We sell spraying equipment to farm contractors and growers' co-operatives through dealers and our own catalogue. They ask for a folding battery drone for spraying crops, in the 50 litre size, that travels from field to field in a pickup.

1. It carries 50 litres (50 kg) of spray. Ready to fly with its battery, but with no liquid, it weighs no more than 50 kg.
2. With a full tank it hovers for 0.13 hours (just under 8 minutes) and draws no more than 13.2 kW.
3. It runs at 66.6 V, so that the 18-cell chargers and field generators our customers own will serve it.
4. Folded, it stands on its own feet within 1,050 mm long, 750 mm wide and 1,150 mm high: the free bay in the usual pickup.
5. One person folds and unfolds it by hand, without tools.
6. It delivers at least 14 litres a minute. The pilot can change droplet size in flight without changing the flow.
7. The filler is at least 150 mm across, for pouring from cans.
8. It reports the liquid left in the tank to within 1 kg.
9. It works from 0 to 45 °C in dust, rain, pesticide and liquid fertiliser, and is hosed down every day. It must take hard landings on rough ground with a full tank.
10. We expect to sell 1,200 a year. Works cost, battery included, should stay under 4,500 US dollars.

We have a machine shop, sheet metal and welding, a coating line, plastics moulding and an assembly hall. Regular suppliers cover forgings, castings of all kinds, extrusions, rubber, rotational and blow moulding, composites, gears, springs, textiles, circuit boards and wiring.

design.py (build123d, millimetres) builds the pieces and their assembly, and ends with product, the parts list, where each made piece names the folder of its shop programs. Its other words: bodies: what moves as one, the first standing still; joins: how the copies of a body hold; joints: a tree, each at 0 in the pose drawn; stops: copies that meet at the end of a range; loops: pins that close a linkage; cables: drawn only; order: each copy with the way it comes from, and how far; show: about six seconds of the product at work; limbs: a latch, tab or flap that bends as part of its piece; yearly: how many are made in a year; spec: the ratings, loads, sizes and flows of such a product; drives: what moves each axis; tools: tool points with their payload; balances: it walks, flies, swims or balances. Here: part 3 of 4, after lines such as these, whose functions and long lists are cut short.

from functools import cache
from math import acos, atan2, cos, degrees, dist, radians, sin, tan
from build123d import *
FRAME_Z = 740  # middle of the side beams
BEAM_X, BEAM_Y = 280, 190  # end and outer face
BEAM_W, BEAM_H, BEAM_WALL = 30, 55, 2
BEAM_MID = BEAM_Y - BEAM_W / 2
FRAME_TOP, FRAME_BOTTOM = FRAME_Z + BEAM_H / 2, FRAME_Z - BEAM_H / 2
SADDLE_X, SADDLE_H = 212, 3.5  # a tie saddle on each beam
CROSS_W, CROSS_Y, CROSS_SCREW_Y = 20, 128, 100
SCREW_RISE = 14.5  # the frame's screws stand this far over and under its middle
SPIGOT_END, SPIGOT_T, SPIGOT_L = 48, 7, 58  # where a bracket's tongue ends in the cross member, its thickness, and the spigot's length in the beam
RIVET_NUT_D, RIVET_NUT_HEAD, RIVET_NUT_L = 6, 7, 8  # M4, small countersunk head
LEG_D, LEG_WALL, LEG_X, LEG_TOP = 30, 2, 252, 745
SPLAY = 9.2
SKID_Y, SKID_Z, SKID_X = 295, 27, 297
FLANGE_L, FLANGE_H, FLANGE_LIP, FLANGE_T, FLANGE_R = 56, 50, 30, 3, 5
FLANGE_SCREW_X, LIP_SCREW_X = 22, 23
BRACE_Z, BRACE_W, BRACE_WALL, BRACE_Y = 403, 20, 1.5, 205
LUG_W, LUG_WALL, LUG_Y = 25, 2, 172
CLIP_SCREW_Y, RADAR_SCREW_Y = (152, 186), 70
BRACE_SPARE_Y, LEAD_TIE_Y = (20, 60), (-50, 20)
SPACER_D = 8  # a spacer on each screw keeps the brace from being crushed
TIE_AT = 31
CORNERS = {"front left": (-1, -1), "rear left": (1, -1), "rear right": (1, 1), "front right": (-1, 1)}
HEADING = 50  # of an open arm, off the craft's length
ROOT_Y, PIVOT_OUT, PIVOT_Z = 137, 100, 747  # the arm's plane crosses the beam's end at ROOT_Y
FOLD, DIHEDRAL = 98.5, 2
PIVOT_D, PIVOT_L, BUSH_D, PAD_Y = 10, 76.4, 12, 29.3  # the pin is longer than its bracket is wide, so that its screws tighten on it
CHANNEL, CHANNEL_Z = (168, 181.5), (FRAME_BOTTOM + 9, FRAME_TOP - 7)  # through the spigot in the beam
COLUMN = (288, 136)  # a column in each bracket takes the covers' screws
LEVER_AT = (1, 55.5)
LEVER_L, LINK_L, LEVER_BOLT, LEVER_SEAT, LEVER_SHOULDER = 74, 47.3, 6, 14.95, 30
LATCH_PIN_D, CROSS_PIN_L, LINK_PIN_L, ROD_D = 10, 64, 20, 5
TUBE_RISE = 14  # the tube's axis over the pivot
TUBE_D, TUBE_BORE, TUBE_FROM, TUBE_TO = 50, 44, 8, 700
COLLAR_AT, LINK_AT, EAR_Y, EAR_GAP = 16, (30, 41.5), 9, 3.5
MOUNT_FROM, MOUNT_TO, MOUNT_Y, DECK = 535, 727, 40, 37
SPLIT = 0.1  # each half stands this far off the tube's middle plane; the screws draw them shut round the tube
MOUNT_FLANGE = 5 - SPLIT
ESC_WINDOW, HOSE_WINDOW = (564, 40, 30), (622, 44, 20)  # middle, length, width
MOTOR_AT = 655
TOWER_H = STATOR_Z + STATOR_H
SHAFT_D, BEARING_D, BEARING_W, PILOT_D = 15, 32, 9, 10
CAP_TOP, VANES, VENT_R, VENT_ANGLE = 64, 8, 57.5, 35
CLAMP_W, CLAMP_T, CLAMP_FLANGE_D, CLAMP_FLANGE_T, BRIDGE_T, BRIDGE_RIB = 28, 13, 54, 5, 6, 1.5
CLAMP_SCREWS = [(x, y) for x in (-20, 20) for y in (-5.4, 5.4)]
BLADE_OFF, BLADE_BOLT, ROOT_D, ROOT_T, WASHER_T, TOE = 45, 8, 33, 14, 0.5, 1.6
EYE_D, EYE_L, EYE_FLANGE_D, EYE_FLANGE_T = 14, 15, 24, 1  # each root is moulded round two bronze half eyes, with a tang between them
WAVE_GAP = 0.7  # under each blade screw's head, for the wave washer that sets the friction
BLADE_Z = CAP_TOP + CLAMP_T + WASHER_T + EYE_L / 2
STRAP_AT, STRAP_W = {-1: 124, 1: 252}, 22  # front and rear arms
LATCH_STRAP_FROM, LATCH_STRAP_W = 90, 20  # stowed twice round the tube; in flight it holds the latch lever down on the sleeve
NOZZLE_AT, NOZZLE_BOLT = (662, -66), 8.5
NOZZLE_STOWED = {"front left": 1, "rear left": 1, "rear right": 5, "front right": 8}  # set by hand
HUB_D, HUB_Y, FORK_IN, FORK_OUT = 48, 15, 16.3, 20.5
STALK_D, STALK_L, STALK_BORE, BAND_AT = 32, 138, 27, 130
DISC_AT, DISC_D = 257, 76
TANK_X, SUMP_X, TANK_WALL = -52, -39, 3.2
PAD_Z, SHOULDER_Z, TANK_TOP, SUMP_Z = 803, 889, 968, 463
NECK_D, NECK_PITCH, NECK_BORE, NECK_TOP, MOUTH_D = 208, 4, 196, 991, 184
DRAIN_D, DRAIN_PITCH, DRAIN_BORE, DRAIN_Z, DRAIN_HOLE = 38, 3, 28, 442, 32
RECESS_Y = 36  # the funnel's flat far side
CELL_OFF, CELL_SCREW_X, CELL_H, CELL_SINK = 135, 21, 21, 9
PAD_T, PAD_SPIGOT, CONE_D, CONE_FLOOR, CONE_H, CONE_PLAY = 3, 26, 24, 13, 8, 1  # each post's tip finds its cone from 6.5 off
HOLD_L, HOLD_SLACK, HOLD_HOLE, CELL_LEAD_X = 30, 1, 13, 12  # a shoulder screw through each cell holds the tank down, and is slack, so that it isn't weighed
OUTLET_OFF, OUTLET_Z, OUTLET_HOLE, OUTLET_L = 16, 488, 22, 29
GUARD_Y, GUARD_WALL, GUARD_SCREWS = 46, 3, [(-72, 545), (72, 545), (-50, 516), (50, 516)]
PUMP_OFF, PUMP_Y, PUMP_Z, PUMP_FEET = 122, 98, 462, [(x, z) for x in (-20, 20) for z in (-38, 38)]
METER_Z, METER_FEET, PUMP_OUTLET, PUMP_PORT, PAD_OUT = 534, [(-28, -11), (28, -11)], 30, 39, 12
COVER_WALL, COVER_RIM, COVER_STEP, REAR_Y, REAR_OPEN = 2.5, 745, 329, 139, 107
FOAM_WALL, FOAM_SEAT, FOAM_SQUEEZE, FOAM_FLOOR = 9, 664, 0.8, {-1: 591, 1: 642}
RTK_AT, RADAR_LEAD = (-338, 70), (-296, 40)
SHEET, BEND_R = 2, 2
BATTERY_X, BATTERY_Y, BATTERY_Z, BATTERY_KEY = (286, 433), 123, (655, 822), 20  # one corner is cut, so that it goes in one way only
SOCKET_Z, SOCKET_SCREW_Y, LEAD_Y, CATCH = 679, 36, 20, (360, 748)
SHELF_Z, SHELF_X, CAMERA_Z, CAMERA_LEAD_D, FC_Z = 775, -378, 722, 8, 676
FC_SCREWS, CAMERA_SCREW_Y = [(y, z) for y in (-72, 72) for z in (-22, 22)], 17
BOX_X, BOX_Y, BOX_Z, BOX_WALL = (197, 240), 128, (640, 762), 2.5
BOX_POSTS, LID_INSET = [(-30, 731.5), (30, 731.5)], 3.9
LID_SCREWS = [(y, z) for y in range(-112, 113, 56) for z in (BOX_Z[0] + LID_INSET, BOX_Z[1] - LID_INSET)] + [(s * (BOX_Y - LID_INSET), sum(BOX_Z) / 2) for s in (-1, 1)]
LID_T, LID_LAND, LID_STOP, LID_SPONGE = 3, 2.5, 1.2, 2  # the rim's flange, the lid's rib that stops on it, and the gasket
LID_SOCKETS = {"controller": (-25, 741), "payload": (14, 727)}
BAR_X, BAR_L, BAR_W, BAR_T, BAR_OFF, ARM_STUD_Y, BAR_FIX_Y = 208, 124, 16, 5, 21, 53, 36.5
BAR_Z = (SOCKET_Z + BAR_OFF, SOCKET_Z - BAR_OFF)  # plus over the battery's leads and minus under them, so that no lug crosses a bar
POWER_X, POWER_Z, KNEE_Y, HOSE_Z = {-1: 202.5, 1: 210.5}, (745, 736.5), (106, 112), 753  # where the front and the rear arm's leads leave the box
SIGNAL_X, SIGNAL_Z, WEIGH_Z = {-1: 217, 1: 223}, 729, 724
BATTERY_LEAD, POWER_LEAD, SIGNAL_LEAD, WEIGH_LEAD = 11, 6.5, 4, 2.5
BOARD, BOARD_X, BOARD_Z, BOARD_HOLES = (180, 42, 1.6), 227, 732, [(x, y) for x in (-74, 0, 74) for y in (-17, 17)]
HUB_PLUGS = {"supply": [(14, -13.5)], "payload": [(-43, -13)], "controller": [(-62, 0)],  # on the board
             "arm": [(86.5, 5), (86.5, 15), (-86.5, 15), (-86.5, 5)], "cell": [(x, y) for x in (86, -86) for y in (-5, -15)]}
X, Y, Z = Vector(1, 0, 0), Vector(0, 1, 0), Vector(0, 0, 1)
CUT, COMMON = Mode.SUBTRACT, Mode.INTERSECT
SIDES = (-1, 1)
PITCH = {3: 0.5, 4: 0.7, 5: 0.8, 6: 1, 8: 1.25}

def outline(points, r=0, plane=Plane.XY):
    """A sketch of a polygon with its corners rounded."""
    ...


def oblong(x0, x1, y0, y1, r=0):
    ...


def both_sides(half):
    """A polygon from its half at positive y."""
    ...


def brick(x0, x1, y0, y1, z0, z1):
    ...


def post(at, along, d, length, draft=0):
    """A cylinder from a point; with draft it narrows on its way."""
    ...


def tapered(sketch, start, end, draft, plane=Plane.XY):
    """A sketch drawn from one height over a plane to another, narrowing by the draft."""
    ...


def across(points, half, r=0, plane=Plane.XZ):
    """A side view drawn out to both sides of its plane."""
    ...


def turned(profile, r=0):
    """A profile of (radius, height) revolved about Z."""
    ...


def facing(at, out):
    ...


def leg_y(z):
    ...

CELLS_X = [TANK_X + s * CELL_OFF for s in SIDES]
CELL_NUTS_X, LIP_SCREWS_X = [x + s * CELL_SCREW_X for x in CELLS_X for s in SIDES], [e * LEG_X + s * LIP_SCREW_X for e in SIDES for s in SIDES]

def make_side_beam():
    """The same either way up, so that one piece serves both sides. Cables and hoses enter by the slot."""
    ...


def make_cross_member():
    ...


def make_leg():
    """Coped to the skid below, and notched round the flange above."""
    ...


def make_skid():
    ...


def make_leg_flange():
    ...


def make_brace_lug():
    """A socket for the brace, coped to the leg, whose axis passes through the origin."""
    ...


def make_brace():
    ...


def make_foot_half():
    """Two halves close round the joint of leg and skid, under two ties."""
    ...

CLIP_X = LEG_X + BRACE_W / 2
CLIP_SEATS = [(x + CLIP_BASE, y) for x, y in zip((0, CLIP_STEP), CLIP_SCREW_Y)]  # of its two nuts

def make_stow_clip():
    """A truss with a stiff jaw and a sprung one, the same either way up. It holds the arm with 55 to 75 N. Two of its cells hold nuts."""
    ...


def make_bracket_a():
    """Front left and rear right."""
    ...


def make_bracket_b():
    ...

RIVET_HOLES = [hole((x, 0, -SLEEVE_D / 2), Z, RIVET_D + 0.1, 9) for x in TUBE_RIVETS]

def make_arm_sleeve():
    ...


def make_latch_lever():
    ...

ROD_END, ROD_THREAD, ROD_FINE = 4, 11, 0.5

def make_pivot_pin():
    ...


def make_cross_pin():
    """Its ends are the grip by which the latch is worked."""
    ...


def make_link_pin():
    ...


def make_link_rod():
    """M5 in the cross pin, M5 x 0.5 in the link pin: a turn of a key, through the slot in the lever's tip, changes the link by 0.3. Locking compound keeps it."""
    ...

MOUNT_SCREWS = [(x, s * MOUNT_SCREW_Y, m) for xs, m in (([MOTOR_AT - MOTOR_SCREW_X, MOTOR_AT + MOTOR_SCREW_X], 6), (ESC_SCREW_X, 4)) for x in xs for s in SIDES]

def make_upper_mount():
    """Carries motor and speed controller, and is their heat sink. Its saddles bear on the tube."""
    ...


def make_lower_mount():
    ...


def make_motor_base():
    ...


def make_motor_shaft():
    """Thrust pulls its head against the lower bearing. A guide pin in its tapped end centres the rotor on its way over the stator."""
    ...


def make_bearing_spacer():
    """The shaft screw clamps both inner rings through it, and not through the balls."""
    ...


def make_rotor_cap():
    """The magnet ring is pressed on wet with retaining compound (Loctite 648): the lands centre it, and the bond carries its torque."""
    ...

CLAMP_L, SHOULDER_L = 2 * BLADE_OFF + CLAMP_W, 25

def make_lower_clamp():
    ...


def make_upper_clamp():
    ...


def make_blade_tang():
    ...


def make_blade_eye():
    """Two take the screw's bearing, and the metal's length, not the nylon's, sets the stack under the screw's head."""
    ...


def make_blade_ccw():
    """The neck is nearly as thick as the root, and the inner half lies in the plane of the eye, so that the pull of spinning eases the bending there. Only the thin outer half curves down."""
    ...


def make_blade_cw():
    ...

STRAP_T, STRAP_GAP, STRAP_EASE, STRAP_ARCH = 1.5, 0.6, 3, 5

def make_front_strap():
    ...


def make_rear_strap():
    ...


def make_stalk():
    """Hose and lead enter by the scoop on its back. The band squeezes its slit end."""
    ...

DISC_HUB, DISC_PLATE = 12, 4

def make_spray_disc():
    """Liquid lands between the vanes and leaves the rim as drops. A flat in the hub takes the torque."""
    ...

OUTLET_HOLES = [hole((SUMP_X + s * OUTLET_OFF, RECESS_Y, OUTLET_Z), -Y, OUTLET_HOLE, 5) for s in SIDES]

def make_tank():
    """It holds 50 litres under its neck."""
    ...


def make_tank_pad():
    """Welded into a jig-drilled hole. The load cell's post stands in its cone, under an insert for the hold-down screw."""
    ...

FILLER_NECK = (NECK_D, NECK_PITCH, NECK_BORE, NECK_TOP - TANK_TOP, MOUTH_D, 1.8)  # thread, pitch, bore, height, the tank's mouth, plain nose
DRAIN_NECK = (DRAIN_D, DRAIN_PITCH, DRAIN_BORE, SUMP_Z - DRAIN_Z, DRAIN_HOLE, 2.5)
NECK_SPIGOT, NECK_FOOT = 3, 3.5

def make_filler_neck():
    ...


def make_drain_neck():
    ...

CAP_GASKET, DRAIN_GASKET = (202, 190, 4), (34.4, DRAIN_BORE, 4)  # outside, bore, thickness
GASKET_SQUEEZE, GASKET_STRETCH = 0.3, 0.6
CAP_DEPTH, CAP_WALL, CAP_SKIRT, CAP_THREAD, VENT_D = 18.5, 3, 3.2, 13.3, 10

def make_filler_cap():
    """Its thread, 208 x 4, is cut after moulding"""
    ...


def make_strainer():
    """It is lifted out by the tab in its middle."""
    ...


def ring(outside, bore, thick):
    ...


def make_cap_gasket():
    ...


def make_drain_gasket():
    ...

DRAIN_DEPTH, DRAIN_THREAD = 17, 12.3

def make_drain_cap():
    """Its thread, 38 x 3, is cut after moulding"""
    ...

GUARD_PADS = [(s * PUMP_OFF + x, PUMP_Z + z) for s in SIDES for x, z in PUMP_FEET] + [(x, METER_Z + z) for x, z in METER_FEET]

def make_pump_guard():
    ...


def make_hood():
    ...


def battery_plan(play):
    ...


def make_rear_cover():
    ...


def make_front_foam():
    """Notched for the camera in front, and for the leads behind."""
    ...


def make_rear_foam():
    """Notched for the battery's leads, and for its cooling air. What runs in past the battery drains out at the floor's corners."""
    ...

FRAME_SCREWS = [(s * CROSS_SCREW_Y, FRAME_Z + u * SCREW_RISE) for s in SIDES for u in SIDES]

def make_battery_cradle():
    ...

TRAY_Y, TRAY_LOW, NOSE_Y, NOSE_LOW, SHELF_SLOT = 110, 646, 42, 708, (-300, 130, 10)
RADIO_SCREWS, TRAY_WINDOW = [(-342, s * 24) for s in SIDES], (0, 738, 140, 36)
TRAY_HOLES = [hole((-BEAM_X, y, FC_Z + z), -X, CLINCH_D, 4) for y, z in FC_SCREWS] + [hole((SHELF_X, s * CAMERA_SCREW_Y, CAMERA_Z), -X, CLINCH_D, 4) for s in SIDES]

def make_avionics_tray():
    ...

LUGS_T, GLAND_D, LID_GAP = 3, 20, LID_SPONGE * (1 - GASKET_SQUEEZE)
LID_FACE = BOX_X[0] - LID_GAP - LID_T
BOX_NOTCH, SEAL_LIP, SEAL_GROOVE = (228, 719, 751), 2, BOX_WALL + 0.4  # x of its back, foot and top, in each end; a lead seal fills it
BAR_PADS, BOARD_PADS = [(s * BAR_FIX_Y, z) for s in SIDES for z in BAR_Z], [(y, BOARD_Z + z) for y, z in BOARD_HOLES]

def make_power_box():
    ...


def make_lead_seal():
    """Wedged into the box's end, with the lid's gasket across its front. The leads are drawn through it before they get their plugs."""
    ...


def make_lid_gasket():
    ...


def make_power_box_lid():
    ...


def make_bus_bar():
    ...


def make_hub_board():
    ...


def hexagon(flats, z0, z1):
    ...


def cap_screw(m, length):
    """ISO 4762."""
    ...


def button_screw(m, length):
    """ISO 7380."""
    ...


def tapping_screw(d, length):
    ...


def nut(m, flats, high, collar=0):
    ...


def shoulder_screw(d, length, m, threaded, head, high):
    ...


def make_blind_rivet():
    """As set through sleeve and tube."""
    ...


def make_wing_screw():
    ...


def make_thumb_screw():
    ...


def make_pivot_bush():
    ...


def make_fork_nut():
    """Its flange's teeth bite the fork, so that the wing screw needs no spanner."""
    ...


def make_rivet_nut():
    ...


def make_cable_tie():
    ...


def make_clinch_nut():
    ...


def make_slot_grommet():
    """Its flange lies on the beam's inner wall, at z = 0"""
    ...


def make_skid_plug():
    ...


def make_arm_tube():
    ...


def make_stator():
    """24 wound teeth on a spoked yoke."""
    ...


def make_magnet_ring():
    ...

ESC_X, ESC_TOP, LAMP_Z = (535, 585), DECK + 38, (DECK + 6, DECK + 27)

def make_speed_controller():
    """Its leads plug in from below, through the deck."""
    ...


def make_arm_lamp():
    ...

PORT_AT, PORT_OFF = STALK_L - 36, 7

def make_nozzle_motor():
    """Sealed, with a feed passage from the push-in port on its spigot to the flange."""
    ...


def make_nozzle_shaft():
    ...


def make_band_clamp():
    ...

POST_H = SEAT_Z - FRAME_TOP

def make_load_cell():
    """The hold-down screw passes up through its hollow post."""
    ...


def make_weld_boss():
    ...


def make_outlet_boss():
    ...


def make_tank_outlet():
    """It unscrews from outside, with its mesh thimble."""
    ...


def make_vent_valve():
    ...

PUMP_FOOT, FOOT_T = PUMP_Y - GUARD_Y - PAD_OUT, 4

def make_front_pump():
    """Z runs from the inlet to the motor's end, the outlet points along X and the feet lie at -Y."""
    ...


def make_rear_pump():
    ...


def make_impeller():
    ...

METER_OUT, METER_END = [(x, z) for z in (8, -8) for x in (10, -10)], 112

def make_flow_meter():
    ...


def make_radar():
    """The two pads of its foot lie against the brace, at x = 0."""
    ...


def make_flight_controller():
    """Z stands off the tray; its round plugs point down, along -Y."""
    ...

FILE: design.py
def make_camera():
    with BuildPart() as part:
        with BuildSketch():
            SlotOverall(100, 32)
        extrude(amount=26)
        add([post((0, 0, 26), Z, 18, 5)] + [post((s * 35, 0, 26), Z, 22, 3, 20) for s in SIDES])
        with Locations(*((s * CAMERA_SCREW_Y, 0, 26) for s in SIDES)):
            CounterBoreHole(2.25, 4, 20)
    return part.part


def make_radio():
    with BuildPart() as part:
        add(tapered(oblong(-24, 24, -36, 36, 4), 0, 22, 2))
        add([post((0, y, 0), Z, 4, 10) for _, y in RADIO_SCREWS], mode=CUT)
    return part.part


def make_rtk_antenna():
    return turned([(2.5, 0), (10, 0), (10, 12), (7, 14), (7, 42), (13, 46), (12, 98), (9, 102), (0, 102), (0, 12), (2.5, 12)])


SOCKET_BLADES = [(298, s * y) for s in SIDES for y in (10, 22, 34)]


def make_battery():
    """A flat pack of 18 pouch cells, 4.1 litres in 5.5; catalogue packs are taller, and would stand out of the cover."""
    (x0, x1), (z0, z1) = BATTERY_X, BATTERY_Z
    top = z1 + 14
    with BuildPart() as part:
        add(across([(x0, z0), (394, z0), (x1, 714), (x1, z1 - 16), (x1 - 73, z1 - 2), (x0, z1)], BATTERY_Y))
        chamfer(part.edges() - part.edges().filter_by(Axis.Y), 5)
        add(across(both_sides([(z1 - 20, 108), (z1 - 2, 108), (top, 45)]), 45, plane=Plane((345, 0, 0), x_dir=Z, z_dir=-X)))
        add(tapered(battery_plan(0), z0, top, 0), mode=COMMON)
        add(brick(x0, 317, -49, 49, z0, SOCKET_Z + 13), mode=CUT)
        add([brick(x - 8.1, x + 8.1, y - 1.05, y + 1.05, SOCKET_Z, SOCKET_Z + 30) for x, y in SOCKET_BLADES], mode=CUT)
        add([brick(x, x + 17, -50, 50, top - 30, top) for x in (320, 353)] + [brick(320, 370, -50, 50, top - 30, top - 10), post((309, 0, top - 1.5), Z, 14, 2)], mode=CUT)
        add([across([(s * (BATTERY_Y - 1), CATCH[1] - 4), (s * BATTERY_Y, CATCH[1] - 4), (s * (BATTERY_Y + 1.1), CATCH[1] + 4.8), (s * (BATTERY_Y - 1), CATCH[1] + 4.8)], 13, plane=Plane.YZ.offset(CATCH[0])) for s in SIDES])
    return part.part


def make_battery_socket():
    with BuildPart() as part:
        add(brick(BEAM_X + SHEET, 314, -46, 46, SOCKET_Z - 14, SOCKET_Z + 12))
        add([brick(x - 8, x + 8, y - 1, y + 1, SOCKET_Z, SOCKET_Z + 28) for x, y in SOCKET_BLADES])
        add([post((BEAM_X + SHEET, s * SOCKET_SCREW_Y, SOCKET_Z), X, 4, 10) for s in SIDES], mode=CUT)
    return part.part


LUG_L_ARM, LUG_L_HUB, LUG_BARREL = 28, 16, 18


def palm(d, length, width, thick):
    """A lug's palm for M6, from its hole along X."""
    with BuildPart() as part:
        with BuildSketch():
            Circle(d / 2)
            add(oblong(0, length, -width / 2, width / 2))
            Circle(3.2, mode=CUT)
        extrude(amount=thick)
    return part.part


def make_battery_lug():
    """Its barrel stands square to its palm, in line with the gland."""
    return palm(16, BAR_OFF, 12.4, LUGS_T) + post((BAR_OFF, 0, LUGS_T), -Z, 12.5, LUGS_T + LUG_BARREL)


def make_arm_lugs():
    return palm(13, 16, 7, LUGS_T) + [post((14, 0, BAR_X - x), X, 7.8, LUG_L_ARM - 14) for x in POWER_X.values()]


def make_hub_lug():
    return palm(11, 11, 4, 1) + post((9, 0, 2.2), X, 4, LUG_L_HUB - 9)


def make_cable_gland():
    with BuildPart() as part:
        add(turned([(0, -9), (GLAND_D / 2, -9), (GLAND_D / 2, 0), (GLAND_D / 2, 10), (11.5, 18), (8, 25), (0, 25)]))
        add([hexagon(24, 0, 4), hexagon(24, 9, 18)])
        add(post((0, 0, -9), Z, BATTERY_LEAD, 34), mode=CUT)
    return part.part


PLUG_OUT, PLUG_RISE, SOCKET_BACK = 30, 19, 10


def make_lid_socket():
    return turned([(0, -SOCKET_BACK), (GLAND_D / 2, -SOCKET_BACK), (GLAND_D / 2, 0), (12.5, 0), (12.5, 3), (8, 3), (8, 12), (0, 12)])


def make_lid_plug():
    """Keyed, and held by its screwed ring."""
    with BuildPart() as part:
        add(turned([(8, 3), (10.5, 3), (10.5, 14), (8, 14), (8, PLUG_RISE + 6), (6, PLUG_RISE + 8), (0, PLUG_RISE + 8), (0, 12.6), (8, 12.6)]))
        add(post((0, 0, PLUG_RISE), X, 11.5, PLUG_OUT))
    return part.part


def make_tie_saddle():
    with BuildPart() as part:
        add(across([(-11.5, 0), (11.5, 0), (11.5, 2), (5, SADDLE_H), (-5, SADDLE_H), (-11.5, 2)], 7))
        add([post((0, 0, 0), Z, 4.3, SADDLE_H), *(brick(s * 5, s * 9, -7, 7, 0, 1.2) for s in SIDES)], mode=CUT)
    return part.part


def make_lead_tie():
    """Round the brace and the radar's lead on top of it."""
    r = BRACE_W / 2
    room = outline([(-r, -r), (r, -r), (r, r), (r - 2, r + 5), (r - 7, r + 5), (-r, r)], plane=Plane.XZ)
    with BuildPart() as part:
        extrude(offset(room, 1, mode=Mode.PRIVATE), 1.25, both=True)
        extrude(room, 2, both=True, mode=CUT)
    return part.part


# ---------------------------------------------------------------- Where things stand


def spot(place, *point):
    return tuple((place * Pos(*point)).position)


def way(place, direction):
    return tuple((place * Pos(direction)).position - place.position)


NAMES, SIGNS = list(CORNERS), list(CORNERS.values())
HANDS = [sx * sy for sx, sy in SIGNS]
ROOTS = [Pos(sx * BEAM_X, sy * ROOT_Y, PIVOT_Z) * Rot(0, 0, degrees(atan2(sy * sin(radians(HEADING)), sx * cos(radians(HEADING))))) * Pos(PIVOT_OUT, 0, 0) for sx, sy in SIGNS]
ARMS = [root * Rot(0, FOLD, 0) * Pos(0, 0, TUBE_RISE) for root in ROOTS]
MOTORS = [arm * Pos(MOTOR_AT, 0, DECK) for arm in ARMS]
BLADES = [[motor * Pos(0, s * BLADE_OFF, BLADE_Z) * Rot(0, 0, 180 + s * TOE) for s in SIDES] for motor in MOTORS]
STRAPS = [arm * Pos(STRAP_AT[sx], 0, 0) * Rot(0, 0, 90 - 90 * sx * sy) for arm, (sx, sy) in zip(ARMS, SIGNS)]
FORKS = [arm * Pos(NOZZLE_AT[0], 0, NOZZLE_AT[1]) for arm in ARMS]
STALKS = [fork * Rot(0, 180 - NOZZLE_STOWED[name], 0) for fork, name in zip(FORKS, NAMES)]
NOZZLES = [stalk * Rot(0, 90, 0) for stalk in STALKS]

LUG_X, _, LUG_Z = spot(Rot(0, FOLD, 0), LINK_AT[0], 0, LINK_AT[1] + TUBE_RISE)
REACH = dist(LEVER_AT, (LUG_X, LUG_Z))
LEVER_ANGLE = atan2(LUG_Z - LEVER_AT[1], LUG_X - LEVER_AT[0]) + acos((LEVER_L**2 + REACH**2 - LINK_L**2) / (2 * LEVER_L * REACH))
TIP_X, TIP_Z = LEVER_AT[0] + LEVER_L * cos(LEVER_ANGLE), LEVER_AT[1] + LEVER_L * sin(LEVER_ANGLE)
LEVERS = [root * Pos(LEVER_AT[0], 0, LEVER_AT[1]) * Rot(0, -degrees(LEVER_ANGLE), 0) for root in ROOTS]
LINKS = [root * Pos(TIP_X, 0, TIP_Z) * Rot(0, -degrees(atan2(LUG_Z - TIP_Z, LUG_X - TIP_X)), 0) for root in ROOTS]

ACROSS = Rot(-90, 0, 0)  # lays a pin along Y
HALF_TURN = {-1: Rot(0, 0, 0), 1: Rot(0, 0, 180)}  # from the near side to either side
FEET = [Pos(sx * LEG_X, sy * SKID_Y, SKID_Z) * HALF_TURN[sy] * Rot(-SPLAY, 0, 0) for sx, sy in SIGNS]  # Z up the leg
CLIPS = [Pos(sx * CLIP_X, 0, BRACE_Z) * Rot(180 * (sy < 0), 180 * (sx < 0), 0) for sx, sy in SIGNS]
CELLS = [Pos(x, s * BEAM_MID, FRAME_TOP) for s in SIDES for x in CELLS_X]
GUARD_AT = Pos(SUMP_X, GUARD_Y, 0) * Rot(90, 0, 0)
PUMPS = [Plane((SUMP_X + s * PUMP_OFF, PUMP_Y, PUMP_Z), x_dir=Z, z_dir=s * X).location for s in SIDES]
CAP_AT = Pos(TANK_X, 0, NECK_TOP + CAP_GASKET[2] * (1 - GASKET_SQUEEZE) - CAP_DEPTH)
DRAIN_AT = Pos(SUMP_X, 0, DRAIN_Z - DRAIN_GASKET[2] * (1 - GASKET_SQUEEZE))
ON_BACK = lambda x, y, z, along=-Y: Plane((x, y, z), x_dir=along, z_dir=-X).location  # Z toward the nose, Y up
POLES = list(zip((1, -1), BAR_Z))  # the side on which the battery's lead comes in, for plus and minus
BATTERY_LUGS = [ON_BACK(BAR_X, s * LEAD_Y, z, -s * Z) for s, z in POLES]
HUB_LUGS = [ON_BACK(BAR_X, -s * LEAD_Y, z, s * (Y - Z)) for s, z in POLES]
ARM_LUGS = {(n, s): ON_BACK(BAR_X, s * ARM_STUD_Y, BAR_Z[n], (0, s * (KNEE_Y[n] - ARM_STUD_Y), POWER_Z[n] - BAR_Z[n])) for n in (0, 1) for s in SIDES}
LID_PLUGS = {name: ON_BACK(LID_FACE, y, z, Y) for name, (y, z) in LID_SOCKETS.items()}




def run(d, finish, *corners):
    """A cable from corner to corner, each (body, point), with bends of a little over three diameters' radius."""
    points = [Vector(p) for _, p in corners]
    ways = [(b - a).normalized() for a, b in zip(points, points[1:])]
    through = [(corners[0][0], points[0], ways[0])]
    for (body, _), p, before, after in zip(corners[1:], points[1:], ways, ways[1:]):
        back = max(3.2 * d * tan(radians(before.get_angle(after)) / 2), 2)
        through += [(body, p - before * back, before), (body, p + after * back, after)]
    through.append((corners[-1][0], points[-1], ways[-1]))
    return {"d": d, "finish": finish, "through": [[body, [round(v, 2) for v in p], [round(v, 4) for v in w]] for body, p, w in through]}


def on(body, *points, place=Location()):
    return [(body, spot(place, *p)) for p in points]


def plug(kind, n=0, high=4, down=0):
    x, y = HUB_PLUGS[kind][n]
    return spot(ON_BACK(BOARD_X, 0, BOARD_Z), x, y - down, high)


LANE_Y, PASSING_Y = sum(CHANNEL) / 2, BEAM_Y - BEAM_W + BEAM_WALL + 4.3  # in the bracket's channel, and beside the hold-down screws
LOOP_END, LOOP_R = TUBE_TO - 5, 13.5  # the nozzle's lead runs on to the tube's end and back, in a loop that rolls as the stalk swings


def into_arm(k, x, level, lane):
    """From the beam's slot through the bracket, over the pivot pin and into the tube. Lanes count toward the craft's side."""
    (sx, sy), y = SIGNS[k], HANDS[k] * lane
    turn = BEAM_X + ((LANE_Y - ROOT_Y) * cos(radians(HEADING)) - lane) / sin(radians(HEADING))
    beam = [(x, LANE_Y)] if sx > 0 else [(x, PASSING_Y + 4), (CELLS_X[1] + 12, PASSING_Y), (CELLS_X[0] - 6, PASSING_Y), (SPIGOT_L + 4 - BEAM_X, LANE_Y)]
    return on("frame", *((u, sy * v, level) for u, v in [*beam, (sx * turn, LANE_Y)])) + on("frame", (27.6, y, 36), place=ROOTS[k]) + on(f"{NAMES[k]} arm", (120, y, 8), place=ARMS[k])


def through_seal(start, x, z):
    """From a plug on the board's end out through the lead seal."""
    s = 1 if start[1] > 0 else -1
    return on("frame", start, (start[0], start[1] + s * 8, start[2]), (x, s * (BOX_Y - 10), z), (x, s * (BOX_Y + 8), z))


def down_stalk(k, y, rise, end):
    """As the stalk swings, hose and lead draw slack out of the tube: 50 when it points down, 110 at the end of its range."""
    return on(f"{NAMES[k]} arm", (HOSE_WINDOW[0] + 6, y, -rise), place=ARMS[k]) + on(f"{NAMES[k]} stalk", (34, y, 1), end, place=STALKS[k])


def arm_cables(k):
    (sx, sy), arm, name, h = SIGNS[k], ARMS[k], NAMES[k], HANDS[k]
    out, up = POWER_X[sx], ESC_WINDOW[0] + 6
    to_controller = lambda lane: on(f"{name} arm", (up, h * lane, 8), (up, h * lane, DECK), place=arm)
    cables = [run(POWER_LEAD, finish, *on("frame", spot(ARM_LUGS[n, sy], LUG_L_ARM, 0, BAR_X - out), (out, sy * KNEE_Y[n], POWER_Z[n])), *into_arm(k, out, POWER_Z[n], lane), *to_controller(lane))
              for n, finish, lane in ((0, "red rubber", -1), (1, "black rubber", 6))]
    swerve = on("frame", (out, sy * 157, SIGNAL_Z)) if sx > 0 else []
    cables.append(run(SIGNAL_LEAD, "grey rubber", *through_seal(plug("arm", k), SIGNAL_X[sx], SIGNAL_Z), *swerve, *into_arm(k, out - 2, SIGNAL_Z, 11.8), *to_controller(11.8)))
    x, z, riser = 158.5 + 5 * sx, METER_Z - 8 * sx, 145 + 5 * sy
    cables.append(run(8, "clear", *on("tank", (SUMP_X - 10 * sy, METER_END, z), (SUMP_X - 10 * sy, riser, z), (x, riser, z + 22)), *on("frame", (x, 92 + 17 * sy, HOSE_Z)),
                      *into_arm(k, x, HOSE_Z, -9.5), *on(f"{name} arm", (520, -9.5 * h, -4), (580, -4 * h, -11), place=arm), *down_stalk(k, -4 * h, 11, (PORT_AT, 0, -PORT_OFF))))
    cables.append(run(4, "black rubber", *on(f"{name} arm", (up + 8, -8 * h, DECK), (up + 8, -8 * h, LOOP_R), (LOOP_END, 5 * h, LOOP_R), (LOOP_END, 5 * h, -LOOP_R), place=arm),
                      *down_stalk(k, 5 * h, LOOP_R, (STALK_L - 24, 5 * h, 3))))
    cables += [run(POWER_LEAD, finish, *on(f"{name} arm", (ESC_X[1], y, DECK + 4), (MOTOR_AT - 60, y, DECK + 4), (MOTOR_AT - 48, y, DECK + 7), place=arm))
               for y, finish in ((-8, "red rubber"), (0, "yellow rubber"), (8, "blue rubber"))]
    return cables


def frame_cables():
    cables = []
    for (s, z), lug, hub, finish in zip(POLES, BATTERY_LUGS, HUB_LUGS, ("red rubber", "black rubber")):
        cables.append(run(BATTERY_LEAD, finish, *on("frame", (BEAM_X + SHEET, s * LEAD_Y, SOCKET_Z), spot(lug, BAR_OFF, 0, -LUG_BARREL))))
        x, y, low = plug("supply", down=18)
        cables.append(run(2.4, finish, *on("frame", spot(hub, LUG_L_HUB, 0, 2.2), spot(hub, LUG_L_HUB + 10, 0, 2.2), (x, y / 3 - 2.5 * s, SOCKET_Z + 3 * s), (x, y - 2.5 * s, low), (x, y - 2.5 * s, low + 16))))
    for name, (y, z) in LID_SOCKETS.items():  # flat bundles, with slack for opening the lid
        (x0, y0, z0), near, far = plug(name), BOX_X[0] + 4, BOX_X[0] + 17
        cables.append(run(2, "grey rubber", *on("frame", (x0, y0, z0), (near, y0, z0), (near, y0 - 14, z0), (far, y0 - 14, z), (far, y, z), (LID_FACE + SOCKET_BACK, y, z))))
    x, y, z = spot(LID_PLUGS["controller"], PLUG_OUT, 0, PLUG_RISE)
    cables.append(run(6, "black rubber", *on("frame", (x, y, z), (x, 118, z + 2), (x, 150, 704), (146, 168, 707), (-205, 168, 707), (-238, 155, 704), (-312, 89, 704), (-300, 92, FC_Z - 17), (-296, 64, FC_Z - 17))))
    for n, (x, z, y) in enumerate(((SUMP_X + PUMP_OFF + 20, PUMP_Z, PUMP_Y + 29), (SUMP_X, METER_Z - 13, METER_END - 4), (SUMP_X - PUMP_OFF - 20, PUMP_Z, PUMP_Y + 29))):
        start = spot(LID_PLUGS["payload"], PLUG_OUT, 2.4 * cos(radians(120 * n)), PLUG_RISE - 2.4 * sin(radians(120 * n)))
        cables.append(run(4, "black rubber", *on("frame", start, (start[0], 120, start[2]), (start[0] - 4 * n, 164, 672 + 10 * n)), *on("tank", (x + 5, 164, z + 60), (x, 164, z), (x, y, z))))
    for n, cell in enumerate(CELLS):
        x, y, _ = spot(cell, CELL_LEAD_X, 0, 0)
        s, e = (1 if y > 0 else -1), SIDES[n % 2]
        out, z = SIGNAL_X[e] - 18, WEIGH_Z + 1.5 * e
        cables.append(run(WEIGH_LEAD, "grey rubber", *through_seal(plug("cell", n), SIGNAL_X[e], WEIGH_Z),
                          *on("frame", (out, s * 156, WEIGH_Z), (out, s * 184, z), (x + 30, s * 184, z), (x, y, 750), (x, y, FRAME_TOP))))
    for s in SIDES:
        barb, pump = SUMP_X + s * OUTLET_OFF, SUMP_X + s * PUMP_OFF
        cables.append(run(13, "clear", *on("tank", (barb, RECESS_Y + OUTLET_L, OUTLET_Z), (barb, PUMP_Y + 4, PUMP_Z + 2), (pump - s * 58, PUMP_Y, PUMP_Z))))
        cables.append(run(10, "clear", *on("tank", (pump - s * PUMP_OUTLET, PUMP_Y, PUMP_Z + PUMP_PORT), (pump - s * PUMP_OUTLET, PUMP_Y, METER_Z), (SUMP_X + s * 36, PUMP_Y, METER_Z))))
        cables.append(run(2.5, "black rubber", *on("frame", (-296, s * 55, FC_Z + 28), (SHELF_SLOT[0], s * 55, SHELF_Z + 22), (RTK_AT[0] + 7, s * RTK_AT[1], SHELF_Z + 22))))
    cables.append(run(4, "black rubber", *on("frame", (-300, 20, FC_Z + 28), (SHELF_SLOT[0], 20, SHELF_Z + 16), (RADIO_SCREWS[0][0] + 23.5, 20, SHELF_Z + 16))))
    cables.append(run(4, "black rubber", *on("frame", (-302, 0, FC_Z + 28), (-302, 0, CAMERA_Z), (SHELF_X - SHEET, 0, CAMERA_Z))))
    x, z = 5.5 - LEG_X, BRACE_Z + BRACE_W / 2 + 2.5  # the radar's spare lead is tied along the brace
    cables.append(run(5, "black rubber", *on("frame", (*RADAR_LEAD, FC_Z - 40), (*RADAR_LEAD, 545), (x, 140, 470), (x, 125, z), (x, -92, z), (x, -92, z + 34), (-CLIP_X - 5, -88, z + 34))))
    return cables


if __name__ == "__main__":
    def each(places, piece):
        return [place * piece for place in places]

    m4x10, m5x12 = cap_screw(4, 10), cap_screw(5, 12)
    assembly = Compound(children=[
        *each([Pos(0, s * BEAM_MID, FRAME_Z) * Rot(180 * (s > 0), 0, 0) for s in SIDES], make_side_beam()),  # Side beam
        *each([Plane((0, s * (BEAM_Y - BEAM_W), FRAME_Z), x_dir=X, z_dir=s * Y).location for s in SIDES], make_slot_grommet()),  # Slot grommet
        *each([Pos(s * (BEAM_X - CROSS_W / 2), 0, FRAME_Z) * Rot(0, 0, 90 * s) for s in SIDES], make_cross_member()),  # Cross member
        *each([Pos(x, s * BEAM_MID, FRAME_TOP) for x in (*CELL_NUTS_X, SADDLE_X) for s in SIDES] + [ON_BACK(BEAM_X - CROSS_W, y, z) for y, z in BOX_POSTS], make_rivet_nut()),  # Rivet nut
        *each([Pos(SADDLE_X, s * BEAM_MID, FRAME_TOP) for s in SIDES], make_tie_saddle()),  # Tie saddle
        *each([Pos(SADDLE_X, s * BEAM_MID, FRAME_TOP + SADDLE_H) for s in SIDES], cap_screw(4, 12)),  # Saddle screw
        *each(ROOTS[0::2], make_bracket_a()),  # Hinge bracket A
        *each(ROOTS[1::2], make_bracket_b()),  # Hinge bracket B
        *each([foot * Plane((0, 0, 0), x_dir=Z, z_dir=X).location for foot in FEET], make_leg()),  # Leg
        *each([Pos(0, s * SKID_Y, SKID_Z) * Rot(s * SPLAY, 0, 0) for s in SIDES], make_skid()),  # Skid
        *each([Pos(sx * LEG_X, sy * (BEAM_Y + FLANGE_T), FRAME_BOTTOM - FLANGE_T) * HALF_TURN[sy] for sx, sy in SIGNS], make_leg_flange()),  # Leg flange
        *each([Pos(sx * LEG_X, sy * leg_y(BRACE_Z), BRACE_Z) * Rot(0, 0, -90 * sy) for sx, sy in SIGNS], make_brace_lug()),  # Brace lug
        *each([Pos(s * LEG_X, 0, BRACE_Z) * Rot(0, 0, -90 * s) for s in SIDES], make_brace()),  # Brace
        *each([facing((e * CLIP_X, s * y, BRACE_Z), -e * X) for e, ys in ((-1, (*CLIP_SCREW_Y, RADAR_SCREW_Y)), (1, CLIP_SCREW_Y)) for y in ys for s in SIDES], ring(SPACER_D, 5.3, BRACE_W - BRACE_WALL)),  # Brace spacer
        *each(CLIPS, make_stow_clip()),  # Stow clip
        *each([foot * Rot(0, 0, turn) * Rot(90, 0, 0) for foot in FEET for turn in (0, 180)], make_foot_half()),  # Foot half
        *each([foot * Pos(s * TIE_AT, 0, 0) * Rot(-25, 0, 0) * Rot(0, -90, 0) for foot in FEET for s in SIDES], make_cable_tie()),  # Foot tie
        *each([facing((sx * SKID_X, sy * SKID_Y, SKID_Z), sx * X) for sx, sy in SIGNS], make_skid_plug()),  # Skid plug
        *each([facing((sx * LEG_X + s * FLANGE_SCREW_X, sy * (BEAM_Y + FLANGE_T), FRAME_Z + u * SCREW_RISE), sy * Y) for sx, sy in SIGNS for s in SIDES for u in SIDES], m5x12),  # Flange screw
        *each([facing((sx * LEG_X + s * LIP_SCREW_X, sy * BEAM_MID, FRAME_BOTTOM - FLANGE_T), -Z) for sx, sy in SIGNS for s in SIDES], cap_screw(4, 12)),  # Lip screw
        *each([facing((e * (BEAM_X + SHEET), y, z), e * X) for e in SIDES for y, z in FRAME_SCREWS], button_screw(5, 12)),  # Cross screw
        *each([facing((sx * (LEG_X - w / 2), sy * y, BRACE_Z), -sx * X) for sx, sy in SIGNS for y, w in zip(CLIP_SCREW_Y, (BRACE_W, LUG_W))], cap_screw(5, 35)),  # Clip screw
        *each([Pos(sx * (CLIP_X + x), sy * y, BRACE_Z) * Rot(0, 90 * sx, 0) for sx, sy in SIGNS for x, y in CLIP_SEATS], nut(5, 8, 4.7)),  # Clip nut

        *each(ARMS, make_arm_sleeve()),  # Arm sleeve
        *each(ARMS, make_arm_tube()),  # Arm tube
        *each([arm * facing(h["at"], -Z) for arm in ARMS for h in RIVET_HOLES], make_blind_rivet()),  # Tube rivet
        *each([root * facing((0, s * PAD_Y, 0), s * Y) for root in ROOTS for s in SIDES], make_pivot_bush()),  # Pivot bush
        *each([root * ACROSS for root in ROOTS], make_pivot_pin()),  # Pivot pin
        *each([root * facing((0, s * PIVOT_L / 2, 0), s * Y) for root in ROOTS for s in SIDES], ring(12, 6.4, 1.6)),  # Pivot washer

        *each([root * facing((0, s * (PIVOT_L / 2 + 1.6), 0), s * Y) for root in ROOTS for s in SIDES], cap_screw(6, 12)),  # Pivot screw
        *each(LEVERS, make_latch_lever()),  # Latch lever
        *each([lever * facing((0, -LEVER_SEAT, 0), -Y) for lever in LEVERS], shoulder_screw(LEVER_BOLT, LEVER_SHOULDER, 5, 9.5, 12, 3)),  # Lever bolt
        *each([lever * facing((0, LEVER_SHOULDER - LEVER_SEAT, 0), Y) for lever in LEVERS], ring(10, 5.3, 1)),  # Lever washer
        *each([lever * facing((0, LEVER_SHOULDER - LEVER_SEAT + 1, 0), Y) for lever in LEVERS], nut(5, 8, 4.7, 1.5)),  # Lever nut
        *each(LINKS, make_link_rod()),  # Link rod
        *each([link * ACROSS for link in LINKS], make_cross_pin()),  # Cross pin
        *each([link * Pos(LINK_L, 0, 0) * ACROSS for link in LINKS], make_link_pin()),  # Link pin

        *each(ARMS, make_upper_mount()),  # Upper mount
        *each(ARMS, make_lower_mount()),  # Lower mount
        *each([arm * facing((x, y, -SPLIT - MOUNT_FLANGE), -Z) for arm in ARMS for x, y, m in MOUNT_SCREWS if m == 6], cap_screw(6, 50)),  # Motor screw
        *each([arm * facing((x, y, -SPLIT - MOUNT_FLANGE), -Z) for arm in ARMS for x, y, m in MOUNT_SCREWS if m == 4], cap_screw(4, 50)),  # Controller screw
        *each(ARMS, make_speed_controller()),  # Speed controller
        *each(ARMS, make_arm_lamp()),  # Arm lamp
        *each(MOTORS, make_motor_base()),  # Motor base
        *each(MOTORS, make_stator()),  # Stator
        *each([motor * Pos(0, 0, z) for motor in MOTORS for z in (0, TOWER_H - BEARING_W)], ring(BEARING_D, 20.5, BEARING_W)),  # Bearing outer ring
        *each([motor * Pos(0, 0, z) for motor in MOTORS for z in (0, TOWER_H - BEARING_W)], ring(20.4, SHAFT_D, BEARING_W)),  # Bearing inner ring
        *each([motor * Pos(0, 0, BEARING_W) for motor in MOTORS], make_bearing_spacer()),  # Bearing spacer
        *each(MOTORS, make_motor_shaft()),  # Motor shaft
        *each(MOTORS, make_magnet_ring()),  # Magnet ring
        *each(MOTORS, make_rotor_cap()),  # Rotor cap
        *each([motor * Pos(0, 0, CAP_TOP) for motor in MOTORS], make_lower_clamp()),  # Lower clamp
        *each([motor * Pos(x, y, CAP_TOP + CLAMP_FLANGE_T) for motor in MOTORS for x, y in CLAMP_SCREWS], cap_screw(5, 16)),  # Clamp screw
        *each([motor * Pos(0, 0, CAP_TOP + CLAMP_T) for motor in MOTORS], ring(17, 6.4, 3)),  # Shaft washer
        *each([motor * Pos(0, 0, CAP_TOP + CLAMP_T + 3) for motor in MOTORS], cap_screw(6, 12)),  # Shaft screw
        *each([motor * Pos(0, 0, BLADE_Z + EYE_L / 2 + WASHER_T) for motor in MOTORS], make_upper_clamp()),  # Upper clamp
        *each([blade * Pos(0, 0, z) for pair in BLADES for blade in pair for z in (-EYE_L / 2 - WASHER_T, EYE_L / 2)], ring(EYE_FLANGE_D, BLADE_BOLT + 0.2, WASHER_T)),  # Blade washer
        *each([blade * Pos(0, 0, EYE_L / 2 + WASHER_T + BRIDGE_T) for pair in BLADES for blade in pair], ring(16, 8.4, 0.5)),  # Wave washer
        *each([blade * Pos(0, 0, EYE_L / 2 + WASHER_T + BRIDGE_T + WAVE_GAP) for pair in BLADES for blade in pair], shoulder_screw(BLADE_BOLT, SHOULDER_L, 6, 11, 13, 5.5)),  # Blade screw
        *each([blade * Rot(turn, 0, 0) for pair in BLADES for blade in pair for turn in (180, 0)], make_blade_eye()),  # Blade eye
        *each([blade * Rot(90 - 90 * hand, 0, 0) for pair, hand in zip(BLADES, HANDS) for blade in pair], make_blade_tang()),  # Blade tang
        *each([blade for pair in BLADES[0::2] for blade in pair], make_blade_ccw()),  # Blade CCW
        *each([blade for pair in BLADES[1::2] for blade in pair], make_blade_cw()),  # Blade CW
        *each(STRAPS[0::3], make_front_strap()),  # Front strap
        *each(STRAPS[1:3], make_rear_strap()),  # Rear strap
        *each([arm * facing((LATCH_STRAP_FROM, 0, 0), X) for arm in ARMS], ring(TUBE_D + 4 * STRAP_T, TUBE_D, LATCH_STRAP_W)),  # Latch strap

        *each(STALKS, make_stalk()),  # Stalk
        *each([fork * facing((0, s * HUB_Y, 0), s * Y) for fork in FORKS for s in SIDES], ring(46, NOZZLE_BOLT, 1.5)),  # Friction washer
        *each([fork * facing((0, FORK_OUT, 0), Y) for fork in FORKS], make_wing_screw()),  # Wing screw
        *each([fork * facing((0, -FORK_OUT, 0), -Y) for fork in FORKS], make_fork_nut()),  # Fork nut
        *each(NOZZLES, make_nozzle_motor()),  # Nozzle motor
        *each(NOZZLES, make_nozzle_shaft()),  # Nozzle shaft
        *each([nozzle * Pos(0, 0, BAND_AT) * Rot(0, 0, 90) for nozzle in NOZZLES], make_band_clamp()),  # Band clamp
        *each([nozzle * Pos(0, 0, DISC_AT) for nozzle in NOZZLES], make_spray_disc()),  # Spray disc
        *each([nozzle * Pos(0, 0, DISC_AT + DISC_PLATE + 2.5) for nozzle in NOZZLES], cap_screw(3, 10)),  # Disc screw

        *each(CELLS, make_load_cell()),  # Load cell
        *each([cell * Pos(s * CELL_SCREW_X, 0, CELL_H - CELL_SINK) for cell in CELLS for s in SIDES], cap_screw(4, 20)),  # Cell screw
        Location() * make_tank(),  # Tank-1
        *each([cell * Pos(0, 0, POST_H - CONE_H) for cell in CELLS], make_tank_pad()),  # Tank pad
        *each([cell * facing((0, 0, POST_H), -Z) for cell in CELLS], turned([(2.5, 0), (3, 0), (3, -9.5), (2.5, -9.5)])),  # Pad insert
        *each([cell * facing((0, 0, POST_H - HOLD_L), -Z) for cell in CELLS], shoulder_screw(6, HOLD_L, 5, 9.5, 12, 3)),  # Hold-down screw
        Pos(TANK_X, 0, TANK_TOP) * make_filler_neck(),  # Filler neck-1
        Pos(TANK_X, 0, TANK_TOP + NECK_FOOT) * make_strainer(),  # Strainer-1
        Pos(TANK_X, 0, NECK_TOP) * make_cap_gasket(),  # Cap gasket-1
        CAP_AT * make_filler_cap(),  # Filler cap-1
        CAP_AT * Pos(0, 0, CAP_DEPTH) * make_vent_valve(),  # Vent valve-1
        DRAIN_AT * make_drain_cap(),  # Drain cap-1
        DRAIN_AT * make_drain_gasket(),  # Drain gasket-1
        facing((SUMP_X, 0, SUMP_Z), -Z) * make_drain_neck(),  # Drain neck-1
        *each([facing((SUMP_X + x, RECESS_Y, z), Y) for x, z in GUARD_SCREWS], make_weld_boss()),  # Guard boss
        *each([facing(h["at"], Y) for h in OUTLET_HOLES], make_outlet_boss()),  # Outlet boss
        *each([facing(h["at"], Y) for h in OUTLET_HOLES], make_tank_outlet()),  # Tank outlet
        GUARD_AT * make_pump_guard(),  # Pump guard-1
        *each([facing((SUMP_X + x, GUARD_Y + GUARD_WALL, z), Y) for x, z in GUARD_SCREWS], cap_screw(5, 10)),  # Guard screw
        PUMPS[1] * make_rear_pump(),  # Rear pump-1
        PUMPS[0] * make_front_pump(),  # Front pump-1
        *each(PUMPS, make_impeller()),  # Impeller
        Pos(SUMP_X, 0, METER_Z) * make_flow_meter(),  # Flow meter-1
        *each([facing((SUMP_X + x, GUARD_Y + PAD_OUT + FOOT_T, z), Y) for x, z in GUARD_PADS], tapping_screw(3.5, 13)),  # Pump screw

        Location() * make_avionics_tray(),  # Avionics tray-1
        *each([facing(h["at"], X) for h in TRAY_HOLES], make_clinch_nut()),  # Clinch nut
        ON_BACK(-BEAM_X - SHEET, 0, FC_Z) * make_flight_controller(),  # Flight controller-1
        ON_BACK(SHELF_X - SHEET, 0, CAMERA_Z) * make_camera(),  # Camera-1
        Pos(RADIO_SCREWS[0][0], 0, SHELF_Z + SHEET) * make_radio(),  # Radio-1
        *each([Pos(RTK_AT[0], s * RTK_AT[1], SHELF_Z + SHEET) for s in SIDES], make_rtk_antenna()),  # RTK antenna
        *each([ON_BACK(-BEAM_X - SHEET - 4, y, FC_Z + z) for y, z in FC_SCREWS] + [ON_BACK(SHELF_X - SHEET - 6, s * CAMERA_SCREW_Y, CAMERA_Z) for s in SIDES] + [facing((x, y, SHELF_Z), -Z) for x, y in RADIO_SCREWS], m4x10),  # Avionics screw
        *each([facing((RTK_AT[0], s * RTK_AT[1], SHELF_Z), -Z) for s in SIDES], m5x12),  # Antenna screw
        Pos(-CLIP_X, 0, BRACE_Z) * make_radar(),  # Radar-1
        *each([facing((BRACE_W - CLIP_X, s * RADAR_SCREW_Y, BRACE_Z), X) for s in SIDES], cap_screw(5, 30)),  # Radar screw
        *each([Pos(-LEG_X, y, BRACE_Z) for y in LEAD_TIE_Y], make_lead_tie()),  # Lead tie
        Location() * make_battery_cradle(),  # Battery cradle-1
        Location() * make_battery_socket(),  # Battery socket-1
        *each([ON_BACK(BEAM_X, s * SOCKET_SCREW_Y, SOCKET_Z) for s in SIDES], m4x10),  # Socket screw
        Location() * make_battery(),  # Battery-1
        Location() * make_power_box(),  # Power box-1
        Location() * make_power_box_lid(),  # Power box lid-1
        ON_BACK(BOX_X[0], 0, 0) * make_lid_gasket(),  # Lid gasket-1
        *each([Pos(0, s * (BOX_Y - SEAL_GROOVE / 2), 0) for s in SIDES], make_lead_seal()),  # Lead seal
        *each([ON_BACK(BOX_X[1] - BOX_WALL, y, z) for y, z in BOX_POSTS], ring(8, 4.1, 1)),  # Sealing washer
        *each([ON_BACK(BOX_X[1] - BOX_WALL - 1, y, z) for y, z in BOX_POSTS], cap_screw(4, 35)),  # Box screw
        *each([facing((BOX_X[1], s * LEAD_Y, SOCKET_Z), X) for s in SIDES], make_cable_gland()),  # Cable gland
        *each(LID_PLUGS.values(), make_lid_socket()),  # Lid socket
        *each(LID_PLUGS.values(), make_lid_plug()),  # Lid plug
        *each([ON_BACK(BOX_X[1] - BOX_WALL, s * LEAD_Y, SOCKET_Z) for s in SIDES] + [place * facing((0, 0, -LID_T), -Z) for place in LID_PLUGS.values()], nut(GLAND_D, 24, 4)),  # Lock nut
        *each([ON_BACK(BAR_X + BAR_T, 0, z) for z in BAR_Z], make_bus_bar()),  # Bus bar
        *each([ON_BACK(BAR_X, y, z) for y, z in BAR_PADS], tapping_screw(2.9, 13)),  # Bar screw
        *each(BATTERY_LUGS, make_battery_lug()),  # Battery lug
        *each(ARM_LUGS.values(), make_arm_lugs()),  # Cable lugs
        *each(HUB_LUGS, make_hub_lug()),  # Hub lug
        *each([lug * Pos(0, 0, LUGS_T) for lug in (*BATTERY_LUGS, *ARM_LUGS.values())] + [lug * Pos(0, 0, 1) for lug in HUB_LUGS], cap_screw(6, 10)),  # Terminal screw
        ON_BACK(BOARD_X, 0, BOARD_Z) * make_hub_board(),  # Hub board-1
        *each([ON_BACK(BOARD_X - BOARD[2], y, z) for y, z in BOARD_PADS], tapping_screw(2.9, 9.5)),  # Box tapping screw
        *each([ON_BACK(LID_FACE, y, z) for y, z in LID_SCREWS], tapping_screw(2.9, 13)),  # Lid screw

        Location() * make_hood(),  # Hood-1
        Location() * make_rear_cover(),  # Rear cover-1
        Location() * make_front_foam(),  # Front foam-1
        Location() * make_rear_foam(),  # Rear foam-1
        *each([Pos(sx * COLUMN[0], sy * COLUMN[1], FRAME_TOP + COVER_WALL) for sx, sy in SIGNS], m4x10),  # Cover screw
        *each([facing((sx * COLUMN[0], sy * COLUMN[1], FOAM_SEAT + FOAM_SQUEEZE), -Z) for sx, sy in SIGNS], make_thumb_screw()),  # Foam screw
    ])


# ---------------------------------------------------------------- The product


def made(folder, material, finish, **more):
    return {"folder": folder, "material": material, "finish": finish, **more}


def bought(name, finish, material=None, grams=None, **more):
    return {"bought": name, "finish": finish, **({"material": material} if material else {}), **({"grams": grams} if grams else {}), **more}


def thread(male, d, start, end, pitch=None):
    return {"male": male, "d": d, "pitch": pitch or PITCH[d], "from": start, "to": end}


def screw(size, finish="stainless steel"):
    return {"bought": size, "finish": finish}


def nth(name, k, each=1):
    """The copies of a piece that belong to the k-th arm, corner or side."""
    return [f"{name}-{k * each + j + 1}" for j in range(each)]


def every(name, count):
    return nth(name, 0, count)


def put(copies, out=None, travel=40, **more):
    return {"put": [copies] if isinstance(copies, str) else copies, **({"from": tuple(out), "travel": travel} if out is not None else {}), **more}


ALU, CAST, NYLON, STAINLESS, PIN_STEEL = "aluminium 6061-T6", "aluminium A380", "PA6-GF30", "stainless steel 303", "stainless steel 420"
JOINT_CAST = "aluminium AlSi10MnMg T6"  # die-cast under vacuum, with a yield of at least 230 MPa
BLACK, PLASTIC, BLUE, CARBON = "#26282b paint", "#222426 plastic", "#0c8fe0 plastic", "#303032 plastic"
ANODISED = "#2a2b2e anodised"
PUMP_NAME, NOZZLE_NAME = "brushless pump motor 72 V 150 W, with driver, impeller head and compression ports, 8 L/min", "centrifugal nozzle motor, brushless 72 V 500 W, with driver"
MOTOR_NAME = "frameless outrunner motor kit 120 x 32, 28 poles, 48 rpm/V, 18S, 3.4 kW"
ESC_NAME = "potted FOC speed controller 18S, 100 A, 200 A peak, PWM and CAN, 50 x 80 x 38, cooled through its base"
NATURAL = "#e6e8e8 plastic"
neck_thread = lambda sizes: [thread(True, sizes[0], (0, 0, sizes[3] - sizes[5]), (0, 0, NECK_FOOT + sizes[1]), sizes[1])]
shoulder_thread = lambda length: [thread(True, 5, (0, 0, -length), (0, 0, -length - 9.5))]
gland_thread = lambda male, end: thread(male, GLAND_D, (0, 0, 0), (0, 0, end), 1.5)
rod_nut = lambda pitch=None: [thread(False, ROD_D, (-LATCH_PIN_D / 2, 0, 0), (LATCH_PIN_D / 2, 0, 0), pitch)]
PIECES = {
    "Side beam": made("side_beam", ALU, BLACK),
    "Cross member": made("cross_member", ALU, BLACK),
    "Hinge bracket A": made("bracket_a", JOINT_CAST, BLACK),
    "Hinge bracket B": made("bracket_b", JOINT_CAST, BLACK),
    "Leg": made("leg", ALU, BLACK),
    "Skid": made("skid", ALU, BLACK),
    "Leg flange": made("leg_flange", ALU, BLACK),
    "Brace lug": made("brace_lug", ALU, BLACK),
    "Brace": made("brace", ALU, BLACK),
    "Stow clip": made("stow_clip", NYLON, PLASTIC),
    "Foot half": made("foot_half", "rubber EPDM", "#3c3c3e rubber"),
    "Arm sleeve": made("arm_sleeve", JOINT_CAST, BLACK),
    "Pivot pin": made("pivot_pin", PIN_STEEL, "stainless steel"),
    "Latch lever": made("latch_lever", CAST, BLACK),
    "Link rod": made("link_rod", "stainless steel 304", "stainless steel", threads=[thread(True, ROD_D, (x, 0, 0), (x + ROD_THREAD, 0, 0), pitch) for x, pitch in ((-ROD_END, None), (LINK_L + ROD_END - ROD_THREAD, ROD_FINE))]),
    "Cross pin": made("cross_pin", PIN_STEEL, "stainless steel", threads=rod_nut()),
    "Link pin": made("link_pin", PIN_STEEL, "stainless steel", threads=rod_nut(ROD_FINE)),
    "Upper mount": made("upper_mount", CAST, BLACK),
    "Lower mount": made("lower_mount", CAST, BLACK),
    "Motor base": made("motor_base", CAST, BLACK),
    "Motor shaft": made("motor_shaft", STAINLESS, "stainless steel"),
    "Bearing spacer": made("bearing_spacer", ALU, "aluminium"),
    "Rotor cap": made("rotor_cap", CAST, BLACK),
    "Lower clamp": made("lower_clamp", "aluminium 7075-T6", ANODISED),
    "Upper clamp": made("upper_clamp", "aluminium 7075-T6", ANODISED),
    "Blade eye": made("blade_eye", "phosphor bronze", "bronze"),
    "Blade tang": made("blade_tang", "stainless steel 304", "stainless steel"),
    "Blade CCW": made("blade_ccw", NYLON, CARBON),
    "Blade CW": made("blade_cw", NYLON, CARBON),
    "Front strap": made("front_strap", "fabric", "#1e1e20 fabric"),
    "Rear strap": made("rear_strap", "fabric", "#1e1e20 fabric"),
    "Stalk": made("stalk", NYLON, PLASTIC),
    "Spray disc": made("spray_disc", "acetal (POM)", PLASTIC),
    "Tank": made("tank", "HDPE", NATURAL),
    "Filler neck": made("filler_neck", "HDPE", NATURAL, threads=neck_thread(FILLER_NECK)),
    "Drain neck": made("drain_neck", "HDPE", NATURAL, threads=neck_thread(DRAIN_NECK)),
    "Tank pad": made("tank_pad", "HDPE", NATURAL),
    "Strainer": made("strainer", "PP", PLASTIC),
    "Cap gasket": made("cap_gasket", "foam", "black rubber"),  # all three gaskets are closed-cell EPDM sponge, which a hand can squeeze
    "Filler cap": made("filler_cap", "PP", PLASTIC, threads=[thread(False, NECK_D, (0, 0, 0), (0, 0, CAP_THREAD), NECK_PITCH)]),
    "Drain cap": made("drain_cap", "PP", PLASTIC, threads=[thread(False, DRAIN_D, (0, 0, DRAIN_DEPTH), (0, 0, DRAIN_DEPTH - DRAIN_THREAD), DRAIN_PITCH)]),
    "Drain gasket": made("drain_gasket", "foam", "black rubber"),
    "Pump guard": made("pump_guard", NYLON, PLASTIC),
    "Avionics tray": made("avionics_tray", "aluminium 5052-H32", ANODISED),
    "Battery cradle": made("battery_cradle", "aluminium 5052-H32", ANODISED),
    "Power box": made("power_box", "PA6-GF30 V0", PLASTIC),
    "Power box lid": made("power_box_lid", "PA6-GF30 V0", PLASTIC),
    "Lid gasket": made("lid_gasket", "foam", "black rubber"),
    "Lead seal": made("lead_seal", "rubber EPDM", "black rubber"),
    "Bus bar": made("bus_bar", "copper", "tin"),
    "Hub board": made("hub_board", "FR4", "green"),
    "Hood": made("hood", "ASA", BLUE),
    "Rear cover": made("rear_cover", "ASA", BLUE),
    "Front foam": made("front_foam", "foam", "#5d5c5a plastic"),  # both are expanded polypropylene
    "Rear foam": made("rear_foam", "foam", "#5d5c5a plastic"),

    "Slot grommet": bought("oblong grommet 84 x 42 for a 2 mm wall", "black rubber", "rubber EPDM", 3),
    "Rivet nut": bought("blind rivet nut M4 x 10, small countersunk head", "stainless steel", "stainless steel", 0.9, threads=[thread(False, 4, (0, 0, -2.5), (0, 0, -RIVET_NUT_L))]),
    "Brace spacer": bought("spacer 8 x 5.3 x 18.5", "aluminium", "aluminium", 1.4),
    "Foot tie": bought("cable tie 7.6 x 200", PLASTIC, "PA6", 3),
    "Latch strap": bought("hook-and-loop strap 20 x 330", "#1e1e20 fabric", "fabric", 4),
    "Skid plug": bought("ribbed tube plug 30 x 2", PLASTIC, "TPE", 5),
    "Arm tube": bought("roll-wrapped carbon fibre tube 50 x 44 x 692, slotted", CARBON, "carbon fibre", 470),
    "Pivot bush": bought("flanged steel-backed PTFE plain bush 10 x 12 x 9", "zinc steel", "steel", 3),
    "Speed controller": bought(ESC_NAME, BLACK, "aluminium", 270,
                               threads=[thread(False, 4, (x, y, DECK), (x, y, DECK + 11)) for x, y, m in MOUNT_SCREWS if m == 4]),
    "Arm lamp": bought(ESC_NAME, "#e4e6ea plastic", "PC", 8),
    "Stator": bought(MOTOR_NAME, "copper", "steel", 1230),
    "Magnet ring": bought(MOTOR_NAME, "#1c1c1e paint", "steel", 540),
    "Bearing outer ring": screw("BEARING 6002"),  # sealed, and C3 since both rings are pressed: 6002-2RS C3
    "Bearing inner ring": screw("BEARING 6002"),
    "Blade washer": bought("acetal thrust washer 8.2 x 24 x 0.5", PLASTIC, "acetal (POM)", 0.3),
    "Shaft washer": bought("thick washer DIN 7349 6.4 x 17 x 3", "blackened steel", "steel", 4.6),
    "Blade screw": bought("shoulder screw ISO 7379 8 x 25, M6, class 12.9, zinc flake coated to ISO 10683, with locking patch", "zinc steel", "steel", 17, threads=[thread(True, 6, (0, 0, -SHOULDER_L), (0, 0, -SHOULDER_L - 11))]),
    "Friction washer": bought("rubber washer 8.5 x 46 x 1.5", "black rubber", "rubber EPDM", 3),
    "Wing screw": bought("wing screw M8 x 50, nylon head", PLASTIC, "stainless steel", 26, threads=[thread(True, 8, (0, 0, -28), (0, 0, -50))]),
    "Fork nut": bought("toothed flange nut M8, with nylon insert", "blackened steel", "steel", 12, threads=[thread(False, 8, (0, 0, 0), (0, 0, 9.5))]),
    "Nozzle motor": bought(NOZZLE_NAME, PLASTIC, "aluminium", 322),
    "Nozzle shaft": bought(NOZZLE_NAME, "stainless steel", "stainless steel", 8, threads=[thread(False, 3, (0, 0, DISC_AT + DISC_PLATE), (0, 0, DISC_AT + DISC_PLATE - 9))]),
    "Band clamp": bought("stepless ear clamp 33 x 7", "chrome", "stainless steel", 6),
    "Load cell": bought("through-hole load cell 50 kg, 1000 ohm, 2 mV/V, with post and overload stops", BLACK, "aluminium", 90),
